Forklift trucks of 2 to 3.5 tonnes often drive their hydraulic pump from the engine's crankshaft pulley. The engine rocks on its mounts while the pump stays put, so the two are joined by a short cardan shaft that follows changes of both angle and distance. We sell spare parts to truck workshops and need such a shaft.

It turns whenever the engine runs, among oil, dust and wash water. The pump costs far more than the shaft, so its splined end must not wear. Mechanics take these shafts apart, and putting one back together must not make the pump run unevenly. Once the shaft is fitted, a grease gun cannot reach within 50 mm of the pulley.

| Need | Target or limit |
|---|---|
| Volume | 6,000 a year |
| Torque | 150 Nm continuous, 450 Nm peak |
| Speed and balance | 3,000 rpm, grade G40 |
| Pulley | 45 mm centring recess, 3 mm deep; four M10 threads on a 90 mm circle |
| Pump shaft | SAE J744 B, 13 teeth, 16/32 pitch |
| Running length, pulley face to pump-side end | 250 mm |
| Change of length from there | at least 8 mm each way |
| Joint angle | 5° running; at least 15° each way for fitting |
| Pump speed, pump parallel to engine, joints at 5° | within 0.2% of engine speed |
| Swept diameter | 120 mm at the pulley; 95 mm from 25 mm beyond its face |
| Mass | 4 kg at most |
| Surroundings | -20 to 90 °C |
| Life | 5,000 hours, greased no more often than every 250 |
| Works cost | 150 dollars at most |

The designer's answer:

The peak of 450 Nm sizes the steel, and the 150 Nm that runs all day sizes whatever rubs. At 3,000 rpm and 5° each joint rocks fifty times a second. One joint alone makes the speed swing by 1/cos 5° - 1 = 0.4%, twice what is allowed. The second joint cancels this if both inner forks lie in one plane, so their alignment has to be built in.

**Where the length changes**

The cheapest telescope is none: a fixed shaft whose hub slides on the pump's own spline. That spline has 13 teeth touching over about 1.3 mm of height and 25 mm of length, at a mean radius of 10.25 mm. At 150 Nm this gives 150,000 / 10.25 / (13 x 1.3 x 25) = 35 MPa, sliding, on the part I was told not to wear.

I put a larger spline in the middle instead: module 1, 32 teeth less two, 33.7 mm over the tips. About 35 mm of it stays engaged, so the pressure is 150,000 / 15.9 / (30 x 1.85 x 35) = 4.9 MPa. The two missing teeth lie opposite each other in line with the ears. The halves then enter in only two positions, half a turn apart, and both put the forks in one plane.

With friction of 0.1 the sliding spline resists with 150,000 / 15.9 x 0.1 = 0.9 kN. An M6 set screw locks the hub to the pump shaft. I estimate its hold at 1.5 kN, which is still to be tested. At peak the sliding spline resists with 2.8 kN, so the pump spline's own friction, 450,000 / 10.25 x 0.1 = 4.4 kN, has to help; the test must cover that.

Closing ends after 10 mm, when the shaft's tip meets a steel plug in the sleeve. Opening ends after 11 mm, when the square ends of the teeth meet a split ring at the mouth. The ring has to be split, because its 29.6 mm bore cannot pass the teeth. A screwed cap clamps it together with a rubber seal that wipes the shaft's 28 mm neck. The neck carries 16 x 450,000 / (π x 28³) = 104 MPa in shear at peak.

**How big a joint**

Plain bronze bushes on the crosses would be simple. On a 14 mm trunnion they would see 24 MPa at a mean rubbing speed of 0.12 m/s, or 2.9 MPa·m/s, which is more than I trust a greased bush with for 5,000 hours. I use full sets of 25 needles, 2 x 9.8 mm, in hardened cups of 25 mm.

The needles' middle lies 22.95 mm from the joint's centre, so peak torque puts 450,000 / (2 x 22.95) = 9.8 kN on each trunnion. The worst section is the 15 mm seal seat at its shoulder, 9.95 mm inboard of the load and drilled 4 mm for grease: 97.5 Nm / 330 mm³ = 296 MPa in bending. Scaled down to 20 mm cups, the same joint would see 296 / 0.8³ = 578 MPa before any notch effect. Scaled up to 30 mm cups, with the same nipple standing on one, it sweeps 96 mm, and a shaft scaled throughout weighs 1.7 times as much. The larger breaks the limits and the smaller nearly doubles the stress, so 25 mm it is.

**Holding a cross to a few hundredths**

G40 at 3,000 rpm allows the mass centre 0.127 mm off the axis. I want a cross's end play to use little of that, so I aim for no more than 0.05 mm.

Clips in grooves outside the cups would lengthen every ear, and each would need a groove cut and gauged inside a bore. I put a C-clip in a groove of the cup itself, bearing on the ear's inner face. The chain is then 44 (fork) - 2.8 (clips) + 15.8 (cups, groove to floor) - 1.0 (washers) - 55.96 (cross) = 0.04 mm. Forks held to ±0.015 on each face, and clips, cups, washers and cross held to ±0.01 each, keep the likely scatter near ±0.034. Clips graded from 1.36 to 1.44 mm take up the rest at assembly.

**Steel, dies and rubber**

The cost limit rules out cutting yokes from bar. The sleeve yoke alone would need a 70 mm bar 114 mm long, which weighs 3.4 kg, more than the whole shaft. At 6,000 a year dies pay, so all four yokes are forged in 42CrMo4, quenched and tempered, then machined. The three stemmed forks are forged lying flat and parted through the ears. The flange yoke is forged along its axis. Forging asks for draft and rounded edges; broaching asks for through bores in sleeve and hub, which plugs then close.

The shaft's spline is hobbed, so there must be free neck behind the teeth. Its stem is induction hardened, then the neck and tooth tips are ground.

Crosses are forged and cups cold extruded, both in 16MnCr5, carburised to 60 HRC and ground on their running surfaces. Washers and clips are blanked from spring strip and ground to thickness. Nylon spacers between needles and seals are injection moulded. The slip seal is compression moulded in nitrile rubber, which suits oil and 90 °C. The cap is turned from S355 tube.

I buy the needles, the two-lip cup seals (15 x 21 x 3), circlip, sealing disc, set screw and cone nipples, all in standard sizes.

**Grease**

One nipple in a cup feeds the whole pump-end joint through crossed drillings. Two opposite nipples feed the sliding spline and balance each other. One more in the hub feeds the pump spline, opposite the set screw. The joint at the pulley is out of the gun's reach, so it gets no nipple and runs on its first filling.

**Putting it together**

Each cup is packed with grease and loaded with washer, needles, spacer and seal. A bare cross is tilted into a fork, two loaded cups are pressed in from outside, and their clips snap on. The second fork hooks over the free trunnions and is fitted likewise.

Cap and seal go over the shaft's teeth, and the ring halves are laid round its neck. The sleeve, already plugged and joined to the hub, slides on, and the cap is screwed up with thread locker. Set screw, nipples, grease and balancing finish it.

**Check against the brief**

- **Volume:** the processes suit it: forging, extrusion, stamping and moulding. Hours for machining and assembly are not worked out yet.
- **Torque:** to be tested. The neck holds: even doubled for its fillets, 104 MPa stays under the 375 MPa or so at which 42CrMo4 yields in shear. For the crosses, notch stress and fatigue at the 0.6 mm shoulder fillet must be worked out. The ears are still to be proved, and so is the cups' press fit: the load's middle lies only 0.55 mm inside the edge of the seat, which may be prised at peak.
- **Speed and balance:** to be tested. Our shop has no balancer, so this step must be placed elsewhere, as must the tempering. A sleeve refitted half a turn round can upset the balance, so the halves need matching marks, which the model lacks.
- **Pulley:** met, with a 45 mm pilot 2.5 mm high and 10.5 mm holes on 90 mm. A 20 mm washer overhangs the 107 mm rim by 1.5 mm, so use plain hex heads, 16 mm across flats, without one.
- **Pump shaft:** met, with the matching 13-tooth spline.
- **Running length:** met, 32 + 156 + 62 = 250 mm. The shaft is short for its kind: fully open it reaches 261 mm, so trucks with a wider gap need another sleeve.
- **Change of length:** met, 10 mm in and 11 mm out.
- **Joint angle:** met, 21.5° at the tightest of the four hinges.
- **Even speed:** met by geometry when both joint angles are equal.
- **Swept diameter:** met, 107 mm at the flange (110 mm over any washers) and 83 mm over the cup's nipple.
- **Mass:** met, 3.2 kg.
- **Temperature and life:** to be tested, above all the pulley-end joint on its one filling. The needles' rated life must be calculated first. The cups are bare, oiled steel and may rust under wash water, so their outer ends need paint or plating, not yet in the model.
- **Cost:** not costed, so the 150 dollars stay open until parts and work are priced. Forgings, standard bought parts and one cup design, tapped where needed, serve it.

Two trade-offs stay with the shop. Clips must be picked by thickness for every fork. On three of the forks the second inner face must be cut from a zero probed on the first, because the cutter cannot reach both in one holding.

design.py (build123d, millimetres) builds the pieces and their assembly, and ends with product, the parts list, where each made piece names the folder of its shop programs.

FILE: design.py
"""Short telescoping cardan shaft for a forklift's hydraulic pump."""
from math import acos, asin, atan2, cos, degrees, pi, radians, tan

from build123d import *
from build123d.topology import topo_explore_connected_faces


# A yoke is built about the centre of its cross: body toward +X, ear bores along Y.
CENTRES, AXIS_HEIGHT = 156, 40.4
FLANGE_TILT, HUB_SWING, HUB_TILT = 6, -15, 11
BEND = {"flange swing": 26, "flange tilt": 21.5, "hub swing": 27.5, "hub tilt": 31}  # from straight until the forks meet
SLIP_IN, SLIP_OUT = 10, 11  # the travel of the spline, to the sleeve's plug and to the stop ring
PEAK_TORQUE = 450  # N m, and a third of that continuous
CHAMFER, QUENCH_R, DRILL_POINT = 0.5, 0.6, 0.3

# Bearings and crosses, measured along a trunnion from the centre of the cross
CUP_D, CUP_TOP, CUP_MOUTH = 25, 32, 14
CUP_RECESS_D, CUP_RECESS = 15, 0.4
CUP_NOSE_D, CUP_NOSE, CUP_PILOT_D, CUP_RAMP = 23.5, 2.5, 24.9, 0.3  # a cone and a pilot line the cup up before it grips
EAR_FACE = 22  # an ear's inner face, on which the clip bears
FACE_BAND = 0.015  # plus or minus on each of these faces, since their distance sets the cross's end play
LEAD_D, LEAD_AT, LEAD_R = 25.8, 30.1, 1.5  # the level, rounded mouth of an ear's bore
CUP_FLOOR, TRUNNION_D, TIP_CHAMFER = 28.5, 14.1, 0.5
PRESS, PLAY, END_PLAY, RING_PLAY = 0.04, 0.05, 0.04, 0.3  # the press fit takes 0.02 of the needles' play
NEEDLE_D, NEEDLE_L, NEEDLES = 2, 9.8, 25  # DIN 5402-3
WASHER_D, WASHER_T, WASHER_SLOT_W, SPACER_T = 16.8, 0.5, 1.5, 0.9
SEAT_D, CUP_SEAL_D, CUP_SEAL_W = 15, 21, 3  # an SD sealing ring for needle bearings
LIP_T, SQUEEZE = 1, 0.6  # seals are drawn free, into what they press on
SHOULDER, SEAT_END = 13, 16.2  # the seal's seat
ARM_D, BOSS_D, BOSS_T = 19, 30, 21
DUCT_D, POCKET_D, POCKET_DEPTH = 4, 7, 6  # grease ways
# End play is set by clips ground from 1.36 to 1.44 thick in steps of 0.02; only the middle one is drawn and made
CLIP_D, CLIP_T, CLIP_MOUTH, CLIP_TIP_R = 30, 1.4, 21.8, 1.4
GROOVE_D, GROOVE_W = 22.5, 1.5
CLIP_WAY = 80  # the angle from the ear's tip at which a clip goes on
RACE_D, RACE_AT = TRUNNION_D + 2 * NEEDLE_D, CUP_MOUTH + CUP_SEAL_W
TRUNNION_TIP = CUP_FLOOR - WASHER_T - END_PLAY / 2
NEEDLE_AT = RACE_AT + SPACER_T + RING_PLAY / 2
GROOVE_AT = EAR_FACE - CLIP_T
ARMS = [Rot(90 * k, 0, 0) for k in range(4)]
SIDES = ARMS[::2]

# Forged forks; a bell is a fork's round outside, as (x, radius, blend)
DRAFT, LEAST_DRAFT, THROAT_DRAFT = 5, 3.5, 7
THROAT_W, EDGE_R, ROOT_R, STOCK = 38, 2, 4, 1.5
FACING_D, FACING_REACH = 100, 16  # the sweep of the cutter that mills the ears' inner faces

# Flange yoke
FLANGE_D, FLANGE_FACE, PARTING, WEB_FACE = 107, 32, 30, 27
BOLT_CIRCLE, BOLT_HOLE = 90, 10.5  # M10, ISO 273 fine
LUG_W, LUG_FACE, LUG_SEAT, LUG_STOCK = 16.5, 20, 20.5, 1  # the seats take a washer or a flange head
SCALLOP, CHANNEL_W = 33, 34
FLANGE_SIDE, SIDE_FLAT, SIDE_R = 36, 19, 15
FLANGE_EAR_R, FLANGE_EAR_FLARE, FLANGE_EDGE_R = 17, 5, 1.5
PILOT_D, PILOT_H = 45, 2.5  # centres it in the engine's pulley
BOLTS = PolarLocations(BOLT_CIRCLE / 2, 4, 45).locations

# Slip spline, involute, centred on its ground tips; two opposite teeth are left out, so that it enters only with the forks in line
SLIP_MODULE, SLIP_TEETH, SLIP_BACKLASH, SLIP_D = 1, 32, 0.1, 33.7
SLIP_ANGLE = 25
SLIP_ROOT, SLIP_BORE, SLIP_MAJOR = SLIP_MODULE * (SLIP_TEETH - 2.5), SLIP_MODULE * (SLIP_TEETH - 2), SLIP_D + PLAY
SLIP_LEAD_D = SLIP_MAJOR + 2 * CHAMFER

# Sleeve yoke, with its plug at the fork and its stop ring at the mouth
BARREL_D, SLEEVE_D, SLEEVE_STEP, SLEEVE_END = 49.5, 44, 66, 95
SLEEVE_EAR_R, SLEEVE_FLARE, SLEEVE_THROAT, SLEEVE_CORNER = 18.5, 11, 27, 15
SLEEVE_BELL = [(-20, 33), (28, 34.5, 22), (44, BARREL_D / 2, 8)]
SEAM_H, SEAM_DRAFT, SEAM_END = 0.4, 12, 42  # the ridge that the parting leaves along each ear; it dies out in the shoulder
SLEEVE_NIPPLE_AT, SLEEVE_NIPPLE_SEAT = 44, 24
PLUG_BORE, PLUG_FLOOR, PLUG_T, VENT_D = 36, 35, 1.5, 1.5
CIRCLIP_T, CIRCLIP_W, CIRCLIP_GAP, CIRCLIP_GROOVE_D, CIRCLIP_GROOVE_W = 1.5, 3.5, 9, 38, 1.6  # DIN 472, 36 x 1.5
STOP_D, STOP_BORE, STOP_T, STOP_SEAT_D, STOP_SEAT = 40, 29.6, 1.5, 40.2, 1.4

# Yoke shaft
NECK_D, NECK_AT, NECK_R, COLLAR_D = 28, 38, 0.8, 31
SHAFT_EAR_R, SHAFT_FLARE, SHAFT_THROAT, SHAFT_CORNER = 16.5, 2, 25, 10
SHAFT_BELL = [(-20, 33), (23, 34, 5), (35, COLLAR_D / 2, 5)]
SHAFT_FACET = [(-25, 32.5), (21, 32.5), (34, 17), (50, 17), (50, 50), (-25, 50)]  # flats along ear and back, (x, y)
SHAFT_RIB = [(-20, -3), (16.5, -8.5), (18, 0), (16.5, 8.5), (-20, 3)]  # along each ear, (x, z)
SPLINE_AT, SHAFT_END = CENTRES - SLEEVE_END + STOP_SEAT + SLIP_OUT, CENTRES - PLUG_FLOOR - SLIP_IN
RAMP = 2.5  # at the tip only: it leads the teeth into seal and sleeve

# Hub yoke and its plug; a set screw opposite the nipple locks the hub on the pump's shaft, so that only the slip spline slides
HUB_D, HUB_STEP, HUB_END, HUB_CHAMFER, HUB_END_R = 35, 44, 62, 1, 1.5
HUB_EAR_R, HUB_FLARE, HUB_THROAT, HUB_CORNER = 16.5, 3.5, 30, 11
HUB_BAY = [(11, THROAT_W / 2, 8), (17, 21.5, 8)]  # (x, y, blend)
HUB_BELL = [(-20, 34), (5, 33, 60), (35.5, 36, 15), (HUB_STEP, HUB_D / 2 + 1, 4)]
HUB_GROOVE_AT, HUB_GROOVE_R, HUB_GROOVE_D = 56, 2.5, 33
HUB_NIPPLE_AT, HUB_NIPPLE_SEAT = 49, 17
SCREW_L, SCREW_KEY, SCREW_SOCKET = 6, 3, 2.3  # ISO 4026 with a locking patch, in a port like the nipple's
# For an SAE J744 B pump shaft: ANSI B92.1 spline, 13 teeth, 16/32 pitch, flat root, side fit
PUMP_MODULE, PUMP_TEETH, PUMP_ANGLE, PUMP_BORE, PUMP_MAJOR, PUMP_SHAFT_D = 25.4 / 16, 13, 30, 19.2, 22.8, 21.8
PUMP_BACKLASH, PUMP_LEAD_D, PUMP_LEAD_ANGLE = 0.06, 26, 120
DISC_D, DISC_T, DISC_SPREAD, DISC_FLOOR = 25, 1.6, 0.1, 35.5  # DIN 470 sealing disc

# Seal cap and slip seal, measured outward from the stop ring
CAP_D, CAP_SKIRT, CAP_FACE, CAP_R, CAP_LEAD = 51, 8, 4, 1.5, 1
NOSE_D, NOSE_END, SEAL_END = 38, 9, 12
CAP_PITCH, RELIEF_D, RELIEF_W = 1, 44.4, 2.15  # the cap screws onto the sleeve, M44 x 1
NOSE_BORE, RECESS_D = 34, 37.5
SEAL_FLANGE_D, SEAL_FLANGE_T = 36.5, 2
RECESS = 0.8 * SEAL_FLANGE_T

# DIN 71412 A cone nipple, M6 x 1; its head as (radius, z, blend)
NIPPLE_M, NIPPLE_PITCH, NIPPLE_THREAD, SPOT_D = 6, 1, 5.5, 10  # its taper thread locks itself, and is drawn parallel
NIPPLE_AF, NIPPLE_HEX, NIPPLE_H, NIPPLE_BORE, NIPPLE_BALL = 7, 3, 10, 1.8, 2.4
NIPPLE_HEAD = [(2.25, 4.5, 0.8), (2.25, 5.5, 0.8), (3.25, 6.7, 0.8), (3.25, 7.7, 0.8), (2, NIPPLE_H, 0.8)]


def turned(corners, axis=Axis.Z):
    """A solid of revolution. Corners are (radius, z) about Z and (x, radius) about X; a third size rounds the corner."""
    with BuildPart() as body:
        with BuildSketch(Plane.XZ):
            with BuildLine():
                FilletPolyline([c[:2] for c in corners], radius=[sum(c[2:]) for c in corners[1:-1]])
                Line(corners[-1][:2], corners[0][:2])
            make_face()
        revolve(axis=axis)
    return body.part


def spline_section(module, teeth, angle, minor, major, wider, left_out=()):
    """An involute spline with tooth 0 on the X axis; its teeth are so much wider than half the pitch."""
    base = module * teeth * cos(radians(angle)) / 2

    def flank(r, middle, side):
        roll = acos(min(base / r, 1))
        half = (pi / 2 + wider / module) / teeth + tan(radians(angle)) - radians(angle) - tan(roll) + roll
        return Vector(r, 0).rotate(Axis.Z, middle + side * degrees(half))

    radii = (minor / 2, (minor + major) / 4, major / 2)
    middles = [360 * k / teeth for k in range(teeth) if k not in left_out]
    with BuildSketch() as section:
        with BuildLine():
            for middle, following in zip(middles, middles[1:] + middles[:1]):
                rise = ThreePointArc([flank(r, middle, -1) for r in radii])
                fall = ThreePointArc([flank(r, middle, 1) for r in reversed(radii)])
                RadiusArc(rise @ 1, fall @ 0, -major / 2)
                RadiusArc(fall @ 1, flank(minor / 2, following, -1), -minor / 2)
        make_face()
    return section.sketch


def slip_spline(minor=SLIP_BORE, wider=0):
    """The teeth in line with the ears are left out."""
    return spline_section(SLIP_MODULE, SLIP_TEETH, SLIP_ANGLE, minor, SLIP_MAJOR, wider, left_out=(0, SLIP_TEETH // 2))


def pump_spline():
    """A tooth of the pump's shaft lies under the set screw."""
    return spline_section(PUMP_MODULE, PUMP_TEETH, PUMP_ANGLE, PUMP_BORE, PUMP_MAJOR, PUMP_BACKLASH).rotate(Axis.Z, -90)


def ear_outline(radius, flare, length):
    """An ear seen along its bore: a round tip, and sides that spread toward the body."""
    with BuildSketch() as outline:
        with BuildLine():
            tip = CenterArc((0, 0), radius, 90 + flare, 180 - 2 * flare)
            upper, lower = PolarLine(tip @ 0, length, flare), PolarLine(tip @ 1, length, -flare)
            Line(upper @ 1, lower @ 1)
        make_face()
    return outline.sketch


def creases(part, least=20):
    """The edges at which two faces meet at an angle."""
    found = []
    for edge in part.edges():
        normals = [Face(face).normal_at(edge @ 0.5) for face in topo_explore_connected_faces(edge, part)]
        if len(normals) == 2 and normals[0].get_angle(normals[1]) > least:
            found.append(edge)
    return ShapeList(found)


def die_end(length, width):
    """What the dies take off the end of a stem along X, to give it draft; seen along the parting."""
    with BuildSketch() as wedge:
        back = length - width * tan(radians(DRAFT))
        Polygon((length, 0), (back, -width), (2 * length, -width), (2 * length, width), (back, width), align=None)
    return wedge.sketch


def forged_fork(bell, end, ear_r, flare, throat, corner, bay=()):
    """A fork with its stem, forged lying flat and parted on XY; a bay widens its throat behind the ears."""
    stem_r, length = bell[-1][1], end + 2 * STOCK
    with BuildPart() as fork:
        add(turned([(bell[0][0], 0), *bell, (length + STOCK, stem_r), (length + STOCK, 0)], Axis.X))
        with BuildSketch(Plane.XZ):
            add(ear_outline(ear_r, flare, 1.5 * length))
            add(die_end(length, length), mode=Mode.SUBTRACT)
        extrude(amount=2 * CUP_TOP, both=True, mode=Mode.INTERSECT)
        with BuildSketch():
            with BuildLine():
                side = [(-CUP_TOP, 0), (-CUP_TOP, THROAT_W / 2), *bay]
                side += [(throat, side[-1][1], corner), (throat, 0)]
                FilletPolyline([c[:2] for c in side], radius=[sum(c[2:]) for c in side[1:-1]])
                mirror(about=Plane.XZ)
            make_face()
        extrude(amount=CUP_TOP, both=True, taper=-THROAT_DRAFT, mode=Mode.SUBTRACT)
        fillet(creases(fork.part), EDGE_R)
    return fork.part


def ear_cuts():
    """What is cut from every fork: both cup bores in line, their mouths, and the inner faces for the clips."""
    with BuildPart(Plane.XZ) as cuts:
        Cylinder(CUP_D / 2, 3 * CUP_TOP)
        with Locations(SIDES):
            add(turned([(0, LEAD_AT), (LEAD_D / 2, LEAD_AT, LEAD_R), (LEAD_D / 2, 2 * CUP_TOP), (0, 2 * CUP_TOP)]))
        with Locations((FACING_REACH - FACING_D / 2, 0)):
            Cylinder(FACING_D / 2, 2 * EAR_FACE, rotation=(0, 0, 180))
    return cuts.part


def nipple_port(seat):
    """A spot face at z = seat, and a tapped hole from it into the bore."""
    return turned([(0, 0), (NIPPLE_M / 2, 0), (NIPPLE_M / 2, seat), (SPOT_D / 2, seat), (SPOT_D / 2, CUP_TOP), (0, CUP_TOP)])


def flange_forging():
    """Forged along its axis and parted near the bolting face."""
    upper, lower = (Vector(FLANGE_D / 2 + STOCK, side * LUG_W / 2).rotate(Axis.Z, 45) for side in (1, -1))
    back, pad, height = FLANGE_FACE + STOCK, LUG_FACE - LUG_STOCK, PARTING + FLANGE_EAR_R + 1
    with BuildSketch() as plate:
        with BuildLine():
            ThreePointArc(upper, (0, SCALLOP), (-upper.X, upper.Y))
            side = FilletPolyline(upper, lower, (FLANGE_SIDE, SIDE_FLAT), (FLANGE_SIDE, 0), radius=[0, SIDE_R])
            mirror(side, about=Plane.YZ)
            mirror(about=Plane.XZ)
        make_face()
        fillet(plate.vertices().sort_by_distance((0, 0))[-8:], ROOT_R)
    with BuildPart() as forging:
        with BuildSketch(Plane((PARTING, 0, 0), (0, 1, 0), (-1, 0, 0))):
            add(plate.sketch)
        extrude(amount=height, taper=LEAST_DRAFT)
        with BuildSketch(Plane.XZ) as ears:
            add(ear_outline(FLANGE_EAR_R, FLANGE_EAR_FLARE, PARTING))
            with Locations((pad, 0)):
                Rectangle(PARTING, FLANGE_D, align=(Align.MIN, Align.CENTER))
            fillet(ears.vertices().sort_by_distance((pad, 0))[:2], ROOT_R)
        extrude(amount=FLANGE_D, both=True, mode=Mode.INTERSECT)
        with BuildSketch() as channel:
            with Locations((WEB_FACE, 0)):
                Trapezoid(CHANNEL_W + 2 * height * tan(radians(DRAFT)), height, 90 - DRAFT, rotation=-90, align=(Align.CENTER, Align.MAX))
            fillet(channel.vertices().group_by(Axis.X)[-1], ROOT_R)
        extrude(amount=FLANGE_D, both=True, mode=Mode.SUBTRACT)
        fillet([e for e in creases(forging.part) if e.center().X < PARTING - 1], FLANGE_EDGE_R)
        with BuildSketch(Plane.YZ.offset(PARTING)):
            add(plate.sketch)
        extrude(amount=back - PARTING, taper=DRAFT)
        with BuildSketch(Plane.YZ.offset(back)):
            Circle(PILOT_D / 2 + STOCK + PILOT_H)
        extrude(amount=PILOT_H, taper=45)
    return forging.part


def make_flange_yoke():
    top, pilot = FLANGE_FACE + PILOT_H, PILOT_D / 2
    with BuildPart() as yoke:
        add(flange_forging())
        add(turned([(-CUP_TOP, 0), (-CUP_TOP, FLANGE_D / 2), (FLANGE_FACE, FLANGE_D / 2), (FLANGE_FACE, pilot),
                    (top - CHAMFER, pilot), (top, pilot - CHAMFER), (top, 0)], Axis.X), mode=Mode.INTERSECT)
        with BuildSketch(Plane.YZ.offset(LUG_FACE)):  # seats for the bolt heads
            Rectangle(FLANGE_D, FLANGE_D)
            Rectangle(FLANGE_D, 2 * LUG_SEAT, mode=Mode.SUBTRACT)
        extrude(amount=-LUG_FACE, mode=Mode.SUBTRACT)
        with Locations(Plane.YZ.offset(FLANGE_FACE)), Locations(BOLTS):
            Hole(BOLT_HOLE / 2)
        add(ear_cuts(), mode=Mode.SUBTRACT)
    return yoke.part


def shaft_forging():
    stem = [(SPLINE_AT - 2 * ROOT_R, COLLAR_D / 2, ROOT_R), (SPLINE_AT + RAMP, SLIP_D / 2 + STOCK, ROOT_R)]
    with BuildPart() as facets:
        with BuildSketch():
            Polygon(*SHAFT_FACET, align=None)
        extrude(amount=SHAFT_THROAT, both=True, taper=-LEAST_DRAFT)
        with BuildSketch(Plane.XZ) as rib:  # the cup's bore leaves a pad and a nib of it
            Polygon(*SHAFT_RIB, align=None)
            fillet(rib.vertices(), EDGE_R)
        extrude(amount=3 * CUP_TOP, both=True, mode=Mode.SUBTRACT)
        mirror(about=Plane.XZ)
    with BuildPart() as forging:
        add(forged_fork(SHAFT_BELL + stem, SHAFT_END, SHAFT_EAR_R, SHAFT_FLARE, SHAFT_THROAT, SHAFT_CORNER))
        add(facets.part, mode=Mode.SUBTRACT)
    return forging.part


def make_yoke_shaft():
    """The square ends of its teeth meet the stop ring, and its tip meets the sleeve's plug."""
    land, tips = NECK_D / 2, SLIP_D / 2
    with BuildPart() as stem:
        with BuildSketch(Plane.YZ.offset(NECK_AT)):
            add(slip_spline(SLIP_ROOT, -SLIP_BACKLASH))
        extrude(amount=SHAFT_END)
        add(turned([(SHAFT_END, 0), (SHAFT_END, tips - RAMP), (SHAFT_END - RAMP, tips), (SPLINE_AT, tips), (SPLINE_AT, land, NECK_R),
                    (NECK_AT, land), (NECK_AT, 0)], Axis.X), mode=Mode.INTERSECT)
    with BuildPart() as yoke:
        add(shaft_forging())
        split(bisect_by=Plane.YZ.offset(NECK_AT), keep=Keep.BOTTOM)
        add(stem.part)
        fillet(yoke.edges().filter_by_position(Axis.X, NECK_AT - 0.1, NECK_AT + 0.1).sort_by(SortBy.RADIUS)[0], NECK_R)
        add(ear_cuts(), mode=Mode.SUBTRACT)
    return yoke.part


def sleeve_forging():
    stem = [(SLEEVE_STEP + ROOT_R, BARREL_D / 2, ROOT_R), (SLEEVE_STEP + 2 * ROOT_R, SLEEVE_D / 2 + STOCK, ROOT_R)]
    (tip, tip_r), (shoulder, shoulder_r, blend), _ = SLEEVE_BELL
    with BuildPart() as seams:
        with BuildSketch():
            with BuildLine():
                crest = FilletPolyline((tip, tip_r + SEAM_H), (shoulder, shoulder_r + SEAM_H), (SEAM_END, BARREL_D / 2), radius=blend)
                Line(crest @ 1, crest @ 0)
            make_face()
            split(bisect_by=Plane.YZ)
        extrude(amount=ROOT_R, both=True, taper=SEAM_DRAFT)
        mirror(about=Plane.XZ)
    with BuildPart() as forging:
        add(forged_fork(SLEEVE_BELL + stem, SLEEVE_END, SLEEVE_EAR_R, SLEEVE_FLARE, SLEEVE_THROAT, SLEEVE_CORNER))
        add(seams.part)
    return forging.part


def make_sleeve_yoke():
    r, step = SLEEVE_D / 2, BARREL_D - SLEEVE_D
    with BuildPart() as yoke:
        add(sleeve_forging())
        split(bisect_by=Plane.YZ.offset(SLEEVE_END), keep=Keep.BOTTOM)
        add(turned([(SLEEVE_STEP - step, r + step), (SLEEVE_STEP, r), (SLEEVE_END - CHAMFER, r), (SLEEVE_END, r - CHAMFER),
                    (SLEEVE_END, r + step)], Axis.X), mode=Mode.SUBTRACT)
        with BuildSketch(Plane.YZ):
            Circle(PLUG_BORE / 2)
        extrude(amount=PLUG_FLOOR, mode=Mode.SUBTRACT)
        with BuildSketch(Plane.YZ.offset(PLUG_FLOOR - PLUG_T)):
            Circle(CIRCLIP_GROOVE_D / 2)
        extrude(amount=-CIRCLIP_GROOVE_W, mode=Mode.SUBTRACT)
        with BuildSketch(Plane.YZ.offset(SLEEVE_END)):
            Circle(STOP_SEAT_D / 2)
        extrude(amount=-STOP_SEAT, mode=Mode.SUBTRACT)
        with Locations(Plane.YZ.offset(SLEEVE_END - STOP_SEAT)):
            CounterSinkHole(SLIP_BORE / 2 - 1, SLIP_LEAD_D / 2, counter_sink_angle=90, depth=SLEEVE_END - PLUG_FLOOR)
        with BuildSketch(Plane.YZ):
            add(slip_spline())
        extrude(amount=SLEEVE_END, mode=Mode.SUBTRACT)
        with Locations((SLEEVE_NIPPLE_AT, 0, 0)), Locations(SIDES):
            add(nipple_port(SLEEVE_NIPPLE_SEAT), mode=Mode.SUBTRACT)
        add(ear_cuts(), mode=Mode.SUBTRACT)
    return yoke.part


def hub_forging():
    return forged_fork(HUB_BELL, HUB_END, HUB_EAR_R, HUB_FLARE, HUB_THROAT, HUB_CORNER, HUB_BAY)


def make_hub_yoke():
    r = HUB_D / 2
    with BuildPart() as yoke:
        add(hub_forging())
        split(bisect_by=Plane.YZ.offset(HUB_END), keep=Keep.BOTTOM)
        add(turned([(HUB_STEP, HUB_D), (HUB_STEP, r + HUB_CHAMFER), (HUB_STEP + HUB_CHAMFER, r), (HUB_END, r, HUB_END_R),
                    (HUB_END, PUMP_BORE / 2), (HUB_END + STOCK, HUB_D)], Axis.X), mode=Mode.SUBTRACT)
        with Locations(Plane.YZ.offset(HUB_GROOVE_AT)):
            Torus(HUB_GROOVE_D / 2 + HUB_GROOVE_R, HUB_GROOVE_R, mode=Mode.SUBTRACT)
        with Locations(Plane.YZ.offset(HUB_END)):
            CounterSinkHole(PUMP_BORE / 2 - 1, PUMP_LEAD_D / 2, counter_sink_angle=PUMP_LEAD_ANGLE, depth=HUB_END - DISC_FLOOR)
        with BuildSketch(Plane.YZ):
            Circle(DISC_D / 2)
        extrude(amount=DISC_FLOOR, mode=Mode.SUBTRACT)
        with BuildSketch(Plane.YZ):
            add(pump_spline())
        extrude(amount=HUB_END, mode=Mode.SUBTRACT)
        with Locations((HUB_NIPPLE_AT, 0, 0)), Locations(SIDES):
            add(nipple_port(HUB_NIPPLE_SEAT), mode=Mode.SUBTRACT)
        add(ear_cuts(), mode=Mode.SUBTRACT)
    return yoke.part


def cross_forging():
    """Four round arms on a flattened ball, parted on YZ."""
    end, r, root = TRUNNION_TIP + STOCK / 2, TRUNNION_D / 2 + STOCK, SHOULDER - EDGE_R
    with BuildPart() as forging:
        Sphere(BOSS_D / 2, rotation=(0, 90, 45))
        with Locations(ARMS):
            add(turned([(0, root), (ARM_D / 2, root), (ARM_D / 2, CUP_MOUTH), (r, CUP_MOUTH + ROOT_R), (r, end, EDGE_R), (0, end + STOCK)]))
        fillet(creases(forging.part), EDGE_R)
        Box(BOSS_T, 2 * CUP_TOP, 2 * CUP_TOP, mode=Mode.INTERSECT)
    return forging.part

def make_cross():
    r, floor = (TRUNNION_D - PLAY) / 2, TRUNNION_TIP - POCKET_DEPTH
    with BuildPart() as cross:
        add(cross_forging())
        with Locations(ARMS):  # shoulder, seal seat, trunnion and grease pocket
            add(turned([(CUP_SEAL_D / 2, SHOULDER), (SEAT_D / 2, SHOULDER, QUENCH_R), (SEAT_D / 2, SEAT_END), (r, RACE_AT),
                        (r, TRUNNION_TIP - TIP_CHAMFER), (r - TIP_CHAMFER, TRUNNION_TIP), (POCKET_D / 2, TRUNNION_TIP),
                        (POCKET_D / 2, floor), (0, floor - DRILL_POINT * POCKET_D), (0, CUP_TOP), (CUP_SEAL_D / 2, CUP_TOP)]),
                mode=Mode.SUBTRACT)
        with Locations(ARMS[:2]):
            Hole(DUCT_D / 2)
    return cross.part


def make_cup():
    r, pilot, land = (CUP_D + PRESS) / 2, CUP_PILOT_D / 2, GROOVE_AT + GROOVE_W
    with BuildPart() as cup:
        add(turned([(0, CUP_MOUTH), (CUP_NOSE_D / 2, CUP_MOUTH), (pilot, CUP_MOUTH + CUP_NOSE), (pilot, land), (r, land + CUP_RAMP),
                    (r, CUP_TOP - CHAMFER), (r - CHAMFER, CUP_TOP), (0, CUP_TOP)]))
        add(turned([(0, CUP_MOUTH), (CUP_SEAL_D / 2, CUP_MOUTH), (CUP_SEAL_D / 2, RACE_AT, QUENCH_R), (RACE_D / 2, RACE_AT),
                    (RACE_D / 2, CUP_FLOOR, QUENCH_R), (0, CUP_FLOOR)]), mode=Mode.SUBTRACT)
        with BuildSketch(Plane.XY.offset(CUP_TOP)):
            Circle(CUP_RECESS_D / 2)
        extrude(amount=-CUP_RECESS, taper=45, mode=Mode.SUBTRACT)
        with BuildSketch(Plane.XY.offset(GROOVE_AT)):
            Circle(CUP_D)
            Circle(GROOVE_D / 2, mode=Mode.SUBTRACT)
        extrude(amount=GROOVE_W, mode=Mode.SUBTRACT)
    return cup.part


def make_nipple_cup():
    with BuildPart() as cup:
        add(make_cup())
        with Locations((0, 0, CUP_TOP)):
            Hole(NIPPLE_M / 2)
    return cup.part


def make_needles():
    """A full complement of loose rollers."""
    with BuildPart() as needles:
        with BuildSketch(Plane.XY.offset(NEEDLE_AT)):
            with PolarLocations((TRUNNION_D + NEEDLE_D) / 2, NEEDLES):
                Circle(NEEDLE_D / 2)
        extrude(amount=NEEDLE_L)
    return needles.part


def make_thrust_washer():
    """Its slots lead grease past the trunnion's end; the needles run on the unbroken rim."""
    with BuildPart() as washer:
        with BuildSketch():
            Circle(WASHER_D / 2)
            Circle(POCKET_D / 2, mode=Mode.SUBTRACT)
            with PolarLocations(0, 2, 45, 180):
                RectangleRounded(TRUNNION_D + RING_PLAY, WASHER_SLOT_W, WASHER_T, mode=Mode.SUBTRACT)
        extrude(amount=WASHER_T)
    return washer.part


def make_needle_spacer():
    with BuildPart() as spacer:
        with BuildSketch():
            Circle((RACE_D - RING_PLAY) / 2)
            Circle((TRUNNION_D + RING_PLAY) / 2, mode=Mode.SUBTRACT)
        extrude(amount=SPACER_T)
    return spacer.part


def make_cup_seal():
    """Pressed into the cup, it shuts the needles in; both lips lean outward, so that spent grease lifts them. Steel case not drawn"""
    r, lip, root = (CUP_SEAL_D + RING_PLAY) / 2, (SEAT_D - SQUEEZE) / 2, SEAT_D / 2 + LIP_T
    with BuildPart() as seal:
        add(turned([(lip, 0), (r, 0), (r, CUP_SEAL_W, LIP_T), (root, CUP_SEAL_W), (lip, CUP_SEAL_W / 2), (root, CUP_SEAL_W / 2)]))
    return seal.part


def make_clip():
    with BuildPart() as clip:
        with BuildSketch() as outline:
            Circle(CLIP_D / 2)
            Circle(GROOVE_D / 2, mode=Mode.SUBTRACT)
            Rectangle(CLIP_D, CLIP_MOUTH, align=(Align.MIN, Align.CENTER), mode=Mode.SUBTRACT)
            fillet(outline.vertices().group_by(Axis.X)[-1], CLIP_TIP_R)  # lead-in
        extrude(amount=CLIP_T)
    return clip.part


def make_stop_ring():
    """One of two halves, laid round the neck behind the teeth and clamped by the cap."""
    with BuildPart() as half:
        with BuildSketch() as outline:
            Circle(STOP_D / 2)
            Circle(STOP_BORE / 2, mode=Mode.SUBTRACT)
            split(bisect_by=Plane.YZ.offset(RING_PLAY / 2))
            fillet(outline.vertices().group_by(Axis.X)[0], STOP_T / 2)
        extrude(amount=STOP_T)
    return half.part


def make_seal_cap():
    r, thread = CAP_D / 2, SLEEVE_D / 2
    with BuildPart() as cap:
        add(turned([(0, -CAP_SKIRT), (r - CHAMFER, -CAP_SKIRT), (r, CHAMFER - CAP_SKIRT), (r, CAP_FACE, CAP_R),
                    (NOSE_D / 2, CAP_FACE, CAP_R), (NOSE_D / 2, NOSE_END), (0, NOSE_END)]))
        add(turned([(0, -CAP_SKIRT), (thread + CAP_LEAD, -CAP_SKIRT), (thread, CHAMFER - CAP_SKIRT), (thread, -RELIEF_W),
                    (RELIEF_D / 2, -RELIEF_W), (RELIEF_D / 2, 0), (0, 0)]), mode=Mode.SUBTRACT)
        with Locations(Rot(180, 0, 0)):
            CounterBoreHole(NOSE_BORE / 2, RECESS_D / 2, RECESS)
    return cap.part


def make_slip_seal():
    """Its flange is clamped under the cap; its nose stands out and wipes the neck."""
    lip, bore, wall, nose = NECK_D / 2 - SQUEEZE, STOP_BORE / 2, NOSE_BORE / 2, NOSE_BORE / 2 + CHAMFER
    with BuildPart() as seal:
        add(turned([(bore, 0), (SEAL_FLANGE_D / 2, 0), (SEAL_FLANGE_D / 2, SEAL_FLANGE_T), (wall, SEAL_FLANGE_T),
                    (wall, NOSE_END), (nose, NOSE_END), (nose, SEAL_END, EDGE_R), (lip + LIP_T, SEAL_END),
                    (lip, SEAL_END - LIP_T), (lip, SEAL_END - 2 * LIP_T), (bore, NOSE_END - LIP_T)]))
    return seal.part


def make_sleeve_plug():
    """A steel disc with a vent on the axis, pressed in with its rolled edge first; the circlip behind it takes the shaft's knock."""
    with BuildPart() as plug:
        with BuildSketch():
            Circle((PLUG_BORE + DISC_SPREAD) / 2)
            Circle(VENT_D / 2, mode=Mode.SUBTRACT)
        extrude(amount=PLUG_T)
    return plug.part


def make_circlip():
    with BuildPart() as circlip:
        with BuildSketch():
            Circle(CIRCLIP_GROOVE_D / 2)
            Circle(CIRCLIP_GROOVE_D / 2 - CIRCLIP_W, mode=Mode.SUBTRACT)
            Rectangle(CIRCLIP_GROOVE_D, CIRCLIP_GAP, align=(Align.MIN, Align.CENTER), mode=Mode.SUBTRACT)
        extrude(amount=CIRCLIP_T)
    return circlip.part


def make_set_screw():
    with BuildPart() as screw:
        with BuildSketch():
            Circle(NIPPLE_M / 2)
        extrude(amount=-SCREW_L)
        chamfer(screw.edges().sort_by(Axis.Z)[0], 0.1 * NIPPLE_M)
        with BuildSketch():
            RegularPolygon(SCREW_KEY / 2, 6, major_radius=False)
        extrude(amount=-SCREW_SOCKET, mode=Mode.SUBTRACT)
    return screw.part


def make_hub_plug():
    """Bought domed; pressed flat, it spreads into its seat."""
    with BuildPart() as disc:
        with BuildSketch():
            Circle((DISC_D + DISC_SPREAD) / 2)
        extrude(amount=DISC_T)
    return disc.part


def make_grease_nipple():
    with BuildPart() as nipple:
        add(turned([(0, -NIPPLE_THREAD), (NIPPLE_M / 2, -NIPPLE_THREAD), (NIPPLE_M / 2, NIPPLE_HEX), *NIPPLE_HEAD, (0, NIPPLE_H)]))
        with BuildSketch():
            RegularPolygon(NIPPLE_AF / 2, 6, major_radius=False)
        extrude(amount=NIPPLE_HEX)
        Hole(NIPPLE_BORE / 2)
        with Locations((0, 0, NIPPLE_H - NIPPLE_BALL / 2)):
            Sphere(NIPPLE_BALL / 2)
    return nipple.part


if __name__ == "__main__":
    # The frame of each body, with X along the drive; the two inner forks lie in one plane
    shaft = Pos(0, 0, AXIS_HEIGHT)
    flange = shaft * Rot(0, FLANGE_TILT, 0)
    sleeve = shaft * Pos(CENTRES, 0, 0)
    pump_cross = sleeve * Rot(0, 0, HUB_SWING)
    hub = pump_cross * Rot(0, HUB_TILT, 0)
    yokes = [flange * Rot(0, 0, 180), shaft * Rot(90, 0, 0), sleeve * Rot(90, 0, 180), hub]
    ears = [yoke * Rot(90 * side, 0, CLIP_WAY * side) for yoke in yokes for side in (-1, 1)]  # Z points out through the ear
    greased = 5  # the sleeve's upper ear; the other joint runs on the grease that its cups and ducts are packed with
    stop_seat = yokes[2] * Pos(SLEEVE_END - STOP_SEAT, 0, 0) * Rot(0, 90, 0)
    halves = [stop_seat * Rot(0, 0, turn) for turn in (0, 180)]
    mouth = stop_seat * Pos(0, 0, STOP_T)
    plug_seat = yokes[2] * Pos(PLUG_FLOOR, 0, 0) * Rot(0, -90, 0)
    ports = [ears[greased] * Pos(0, 0, CUP_TOP - CUP_RECESS),
             *(yokes[2] * side * Pos(SLEEVE_NIPPLE_AT, 0, SLEEVE_NIPPLE_SEAT) for side in SIDES),
             hub * Pos(HUB_NIPPLE_AT, 0, HUB_NIPPLE_SEAT)]
    cross, cup, needles, nipple = make_cross(), make_cup(), make_needles(), make_grease_nipple()
    washer, spacer, cup_seal, clip = make_thrust_washer(), make_needle_spacer(), make_cup_seal(), make_clip()
    assembly = Compound(children=[
        yokes[0] * make_flange_yoke(),  # Flange yoke-1
        yokes[1] * make_yoke_shaft(),  # Yoke shaft-1
        yokes[2] * make_sleeve_yoke(),  # Sleeve yoke-1
        yokes[3] * make_hub_yoke(),  # Hub yoke-1
        *[place * cross for place in (shaft, pump_cross)],  # Cross
        *[ear * cup for k, ear in enumerate(ears) if k != greased],  # Cup
        ears[greased] * make_nipple_cup(),  # Nipple cup-1
        *[ear * needles for ear in ears],  # Needles
        *[ear * Pos(0, 0, CUP_FLOOR - WASHER_T) * washer for ear in ears],  # Thrust washer
        *[ear * Pos(0, 0, RACE_AT) * spacer for ear in ears],  # Needle spacer
        *[ear * Pos(0, 0, CUP_MOUTH) * cup_seal for ear in ears],  # Cup seal
        *[ear * Pos(0, 0, GROOVE_AT) * clip for ear in ears],  # Clip
        mouth * make_seal_cap(),  # Seal cap-1
        mouth * make_slip_seal(),  # Slip seal-1
        *[half * make_stop_ring() for half in halves],  # Stop ring
        plug_seat * make_sleeve_plug(),  # Sleeve plug-1
        plug_seat * Pos(0, 0, PLUG_T) * make_circlip(),  # Circlip-1
        hub * Pos(DISC_FLOOR, 0, 0) * Rot(0, -90, 0) * make_hub_plug(),  # Hub plug-1
        hub * SIDES[1] * Pos(HUB_NIPPLE_AT, 0, PUMP_SHAFT_D / 2 + SCREW_L) * make_set_screw(),  # Set screw-1
        *[port * nipple for port in ports],  # Grease nipple
    ])

    yoke_names = ["Flange yoke-1", "Yoke shaft-1", "Sleeve yoke-1", "Hub yoke-1"]
    cups = [f"Cup-{k}" for k in range(1, len(ears))]
    cups.insert(greased, "Nipple cup-1")
    filling = ["Thrust washer", "Needles", "Needle spacer", "Cup seal"]
    needle_middle = NEEDLE_AT + NEEDLE_L / 2
    clip_seats = [[(CUP_D + CLIP_D) / 4, side * EAR_FACE, 0] for side in (1, -1)]

    def at(frame, *point):
        return list((frame * Pos(*point)).position)

    def way(frame, *vector):
        return list((frame * Pos(*vector)).position - frame.position)

    def made(folder, material, finish, **more):
        return {"folder": folder, "material": material, "finish": finish, **more}

    def thread(male, d, pitch, start, end):
        return [{"male": male, "d": d, "pitch": pitch, "from": start, "to": end}]

    def with_bearings(n):
        return [yoke_names[n], *cups[2 * n:2 * n + 2], *(f"{name}-{2 * n + k}" for name in (*filling, "Clip") for k in (1, 2))]

    pose = {"flange swing": 0, "flange tilt": FLANGE_TILT, "hub swing": HUB_SWING, "hub tilt": HUB_TILT}
    ends = {name: [-bend - pose[name], bend - pose[name]] for name, bend in BEND.items()}

    def hinge(name, on, moves, frame, axis):
        return {"name": name, "type": "hinge", "on": on, "moves": moves, "at": at(frame, 0, 0, 0), "axis": way(frame, *axis),
                "range": ends[name], "holds_by": "hand"}  # it hangs free until pulley and pump hold its ends

    def hook_in(copy, fork):
        """A cross enters a fork tilted, with one trunnion deep in its bore; it swings straight, and slides 6 to the middle."""
        return {"put": [copy], "turn": {"at": at(fork, 344, 0, 0), "axis": way(fork, 0, 0, 1), "angle": -1},
                "lead": -0.1 * 360 / 30.5, "at": at(fork, -1.5, 22, 0),
                "path": [way(fork, 0, 0, 0.1), way(fork, -8, -7, 0), way(fork, -4.5, -6.5, 0), way(fork, -40, 0, 0)]}

    def fit_bearings(n):
        """Each cup of a yoke is packed with 1 g of lithium complex EP grease, loaded, shut by its seal, pressed in from outside and clipped."""
        for k in (2 * n, 2 * n + 1):
            inward, outward = ({"from": way(ears[k], 0, 0, side), "travel": CUP_TOP} for side in (-1, 1))
            yield {"group": f"bearing {k + 1}", "steps": [{"put": [cups[k]]}, *({"put": [f"{name}-{k + 1}"], **inward} for name in filling)]}
            yield {"put": [f"@bearing {k + 1}"], **outward}
            yield {"put": [f"Clip-{k + 1}"], "from": way(ears[k], -1, 0, 0), "travel": 2 * CLIP_D}

    def running(turn, offset=15):
        """The hinges, seen from the turning shaft, when the pump stands parallel to the engine but off its line."""
        x, y, z = way(Rot(-turn, -offset, 0), 1, 0, 0)
        swing, tilt = degrees(atan2(y, x)), degrees(asin(-z))
        return {"flange swing": swing, "flange tilt": tilt - FLANGE_TILT, "hub swing": swing - HUB_SWING, "hub tilt": tilt - HUB_TILT}

    product = {
        "name": "Cardan shaft for a forklift pump",
        "yearly": 6000,
        "part_of": "forklift truck",
        "stands": False,
        "pieces": {
            "Flange yoke": made("flange_yoke", "alloy steel 42CrMo4", "black paint"),
            "Yoke shaft": made("yoke_shaft", "alloy steel 42CrMo4", "black paint"),
            "Sleeve yoke": made("sleeve_yoke", "alloy steel 42CrMo4", "black paint",
                                threads=thread(True, SLEEVE_D, CAP_PITCH, [SLEEVE_END, 0, 0], [SLEEVE_END - CAP_SKIRT, 0, 0])),
            "Hub yoke": made("hub_yoke", "alloy steel 42CrMo4", "black paint"),
            "Cross": made("cross", "case-hardening steel 16MnCr5", "blackened steel"),
            "Cup": made("cup", "case-hardening steel 16MnCr5", "steel"),
            "Nipple cup": made("nipple_cup", "case-hardening steel 16MnCr5", "steel"),
            "Thrust washer": made("thrust_washer", "spring steel", "steel"),
            "Needle spacer": made("needle_spacer", "PA6", "white plastic"),
            "Clip": made("clip", "spring steel", "blackened steel"),
            "Seal cap": made("seal_cap", "structural steel S355", "black paint",
                             threads=thread(False, SLEEVE_D, CAP_PITCH, [0, 0, -CAP_SKIRT], [0, 0, -RELIEF_W])),
            "Slip seal": made("slip_seal", "rubber NBR", "black rubber"),
            "Stop ring": made("stop_ring", "spring steel", "blackened steel"),
            "Sleeve plug": made("sleeve_plug", "steel DC01", "zinc steel"),
            "Cup seal": {"bought": f"sealing ring SD {SEAT_D} x {CUP_SEAL_D} x {CUP_SEAL_W}, two lips, steel case",
                         "material": "rubber NBR", "finish": "black rubber"},
            "Circlip": {"bought": f"circlip DIN 472 {PLUG_BORE} x {CIRCLIP_T}", "material": "spring steel", "finish": "blackened steel", "flexible": True},
            "Set screw": {"bought": f"ISO4026 M{NIPPLE_M}x{SCREW_L}"},
            "Needles": {"bought": f"needle rollers DIN 5402-3 {NEEDLE_D} x {NEEDLE_L}, set of {NEEDLES}",
                        "material": "bearing steel 100Cr6", "finish": "steel"},
            "Hub plug": {"bought": f"sealing disc DIN 470 {DISC_D}", "material": "steel DC01", "finish": "zinc steel"},
            "Grease nipple": {"bought": "grease nipple DIN 71412 A M6x1",
                              "material": "free-cutting steel 11SMnPb30", "finish": "zinc steel",
                              "threads": thread(True, NIPPLE_M, NIPPLE_PITCH, [0, 0, 0], [0, 0, -NIPPLE_THREAD])},
        },
        "tolerances": {name.removesuffix("-1"): {"datums": [clip_seats[0], [CUP_D / 2, (EAR_FACE + LEAD_AT) / 2, 0]],
                                                 "features": [{"at": seat, "place": FACE_BAND} for seat in clip_seats]} for name in yoke_names},
        # All of it turns with the engine; the shaft stands still here, and the rest is seen from it
        # Needles, spacers and washers lie free in their cups, and are counted with the yoke
        "bodies": {
            "shaft": with_bearings(1),
            "engine cross": ["Cross-1"],
            "flange": with_bearings(0),
            "sleeve": [*with_bearings(2), "Seal cap-1", "Slip seal-1", "Stop ring-1", "Stop ring-2", "Sleeve plug-1", "Circlip-1",
                       *(f"Grease nipple-{k}" for k in (1, 2, 3))],
            "pump cross": ["Cross-2"],
            "hub": [*with_bearings(3), "Hub plug-1", "Set screw-1", "Grease nipple-4"],
        },
        "joins": [
            *([name, yoke_names[k // 2], "press"] for k, name in enumerate(cups)),
            *([f"Clip-{k + 1}", name, "snap"] for k, name in enumerate(cups)),
            *([f"Cup seal-{k + 1}", name, "press"] for k, name in enumerate(cups)),
            ["Sleeve plug-1", "Sleeve yoke-1", "press"],
            ["Circlip-1", "Sleeve yoke-1", "snap"],
            ["Hub plug-1", "Hub yoke-1", "press"],  # laid in loose, then spread by flattening
        ],
        "joints": [
            hinge("flange swing", "shaft", "engine cross", shaft, (0, 0, 1)),
            hinge("flange tilt", "engine cross", "flange", shaft, (0, 1, 0)),
            {"name": "slip", "type": "slide", "on": "shaft", "moves": "sleeve", "at": at(shaft, SHAFT_END, 0, 0), "axis": [1, 0, 0],
             "range": [-SLIP_IN, SLIP_OUT]},
            hinge("hub swing", "sleeve", "pump cross", pump_cross, (0, 0, 1)),
            hinge("hub tilt", "pump cross", "hub", pump_cross, (0, 1, 0)),
        ],
        "stops": [
            *({"joint": name, "at": end, "between": yoke_names[:2] if name.startswith("flange") else yoke_names[2:]}
              for name in ends for end in ends[name]),
            {"joint": "slip", "at": -SLIP_IN, "between": ["Yoke shaft-1", "Sleeve plug-1"]},
            {"joint": "slip", "at": SLIP_OUT, "between": ["Yoke shaft-1", "Stop ring-1"]},
        ],
        "order": [
            {"put": ["Flange yoke-1"]},
            {"group": "shaft and cross", "steps": [{"put": ["Yoke shaft-1"]}, hook_in("Cross-1", yokes[1]), *fit_bearings(1)]},
            hook_in("@shaft and cross", shaft * Rot(0, 0, 180)),
            *fit_bearings(0),
            {"put": ["Seal cap-1"], "from": [1, 0, 0], "travel": 70},
            {"put": ["Slip seal-1"], "from": [1, 0, 0], "travel": 70},  # led over the teeth on a thin sleeve, then pushed into the cap
            *({"put": [f"Stop ring-{k + 1}"], "path": [[CAP_SKIRT + 2, 0, 0], way(half, STOP_D, 0, 0)]} for k, half in enumerate(halves)),
            {"group": "pump half", "steps": [
                {"put": ["Sleeve yoke-1"]},
                *({"put": [name], "from": [1, 0, 0], "travel": 60} for name in ("Sleeve plug-1", "Circlip-1")),
                {"group": "hub and cross", "steps": [
                    {"put": ["Hub yoke-1"]},
                    {"put": ["Hub plug-1"], "from": way(hub, -1, 0, 0), "travel": 60},
                    hook_in("Cross-2", pump_cross),
                    *fit_bearings(3)]},
                hook_in("@hub and cross", pump_cross * Rot(90, 0, 180)),
                *fit_bearings(2)]},
            {"put": ["@pump half"], "from": [1, 0, 0], "travel": 60},  # the spline is greased; the cap is screwed on with thread locker
            {"put": ["Set screw-1"], "from": way(hub, 0, 0, -1), "travel": 20},  # the fitter tightens it on the pump's shaft
            *({"put": [f"Grease nipple-{k + 1}"], "from": way(port, 0, 0, 1), "travel": 20} for k, port in enumerate(ports)),
            # Then it is greased, and balanced to grade G40 by grinding the forks' shoulders; that step is left out
        ],
        "show": [
            {"move": {**running(0), "slip": -SLIP_IN}, "seconds": 1},
            {"move": {"slip": SLIP_OUT}, "seconds": 0.8},
            *({"move": running(turn), "seconds": 0.15, "steady": True} for turn in range(30, 721, 30)),
            {"move": dict.fromkeys([*running(0), "slip"], 0), "seconds": 0.8},
        ],
        "spec": {
            "grams": 3200,
            "mates": [["Flange yoke-1", f"PCD {BOLT_CIRCLE}"]],
            # The peak torque, as the forces of the needles on the shaft's two cups; they only ever act together
            "loads": [{"on": cups[k], "newtons": round(500 * PEAK_TORQUE / needle_middle), "way": way(yokes[1], 0, 0, (-1) ** k),
                       "at": at(ears[k], 0, 0, needle_middle)} for k in (2, 3)],
            # From the nipple's pocket to one of the three other bearings that it feeds
            "flows": [{"of": "grease", "in": at(ears[greased], 0, 0, TRUNNION_TIP - 2), "out": at(ears[-1], 0, 0, TRUNNION_TIP - 2), "bore": 3}],
        },
    }
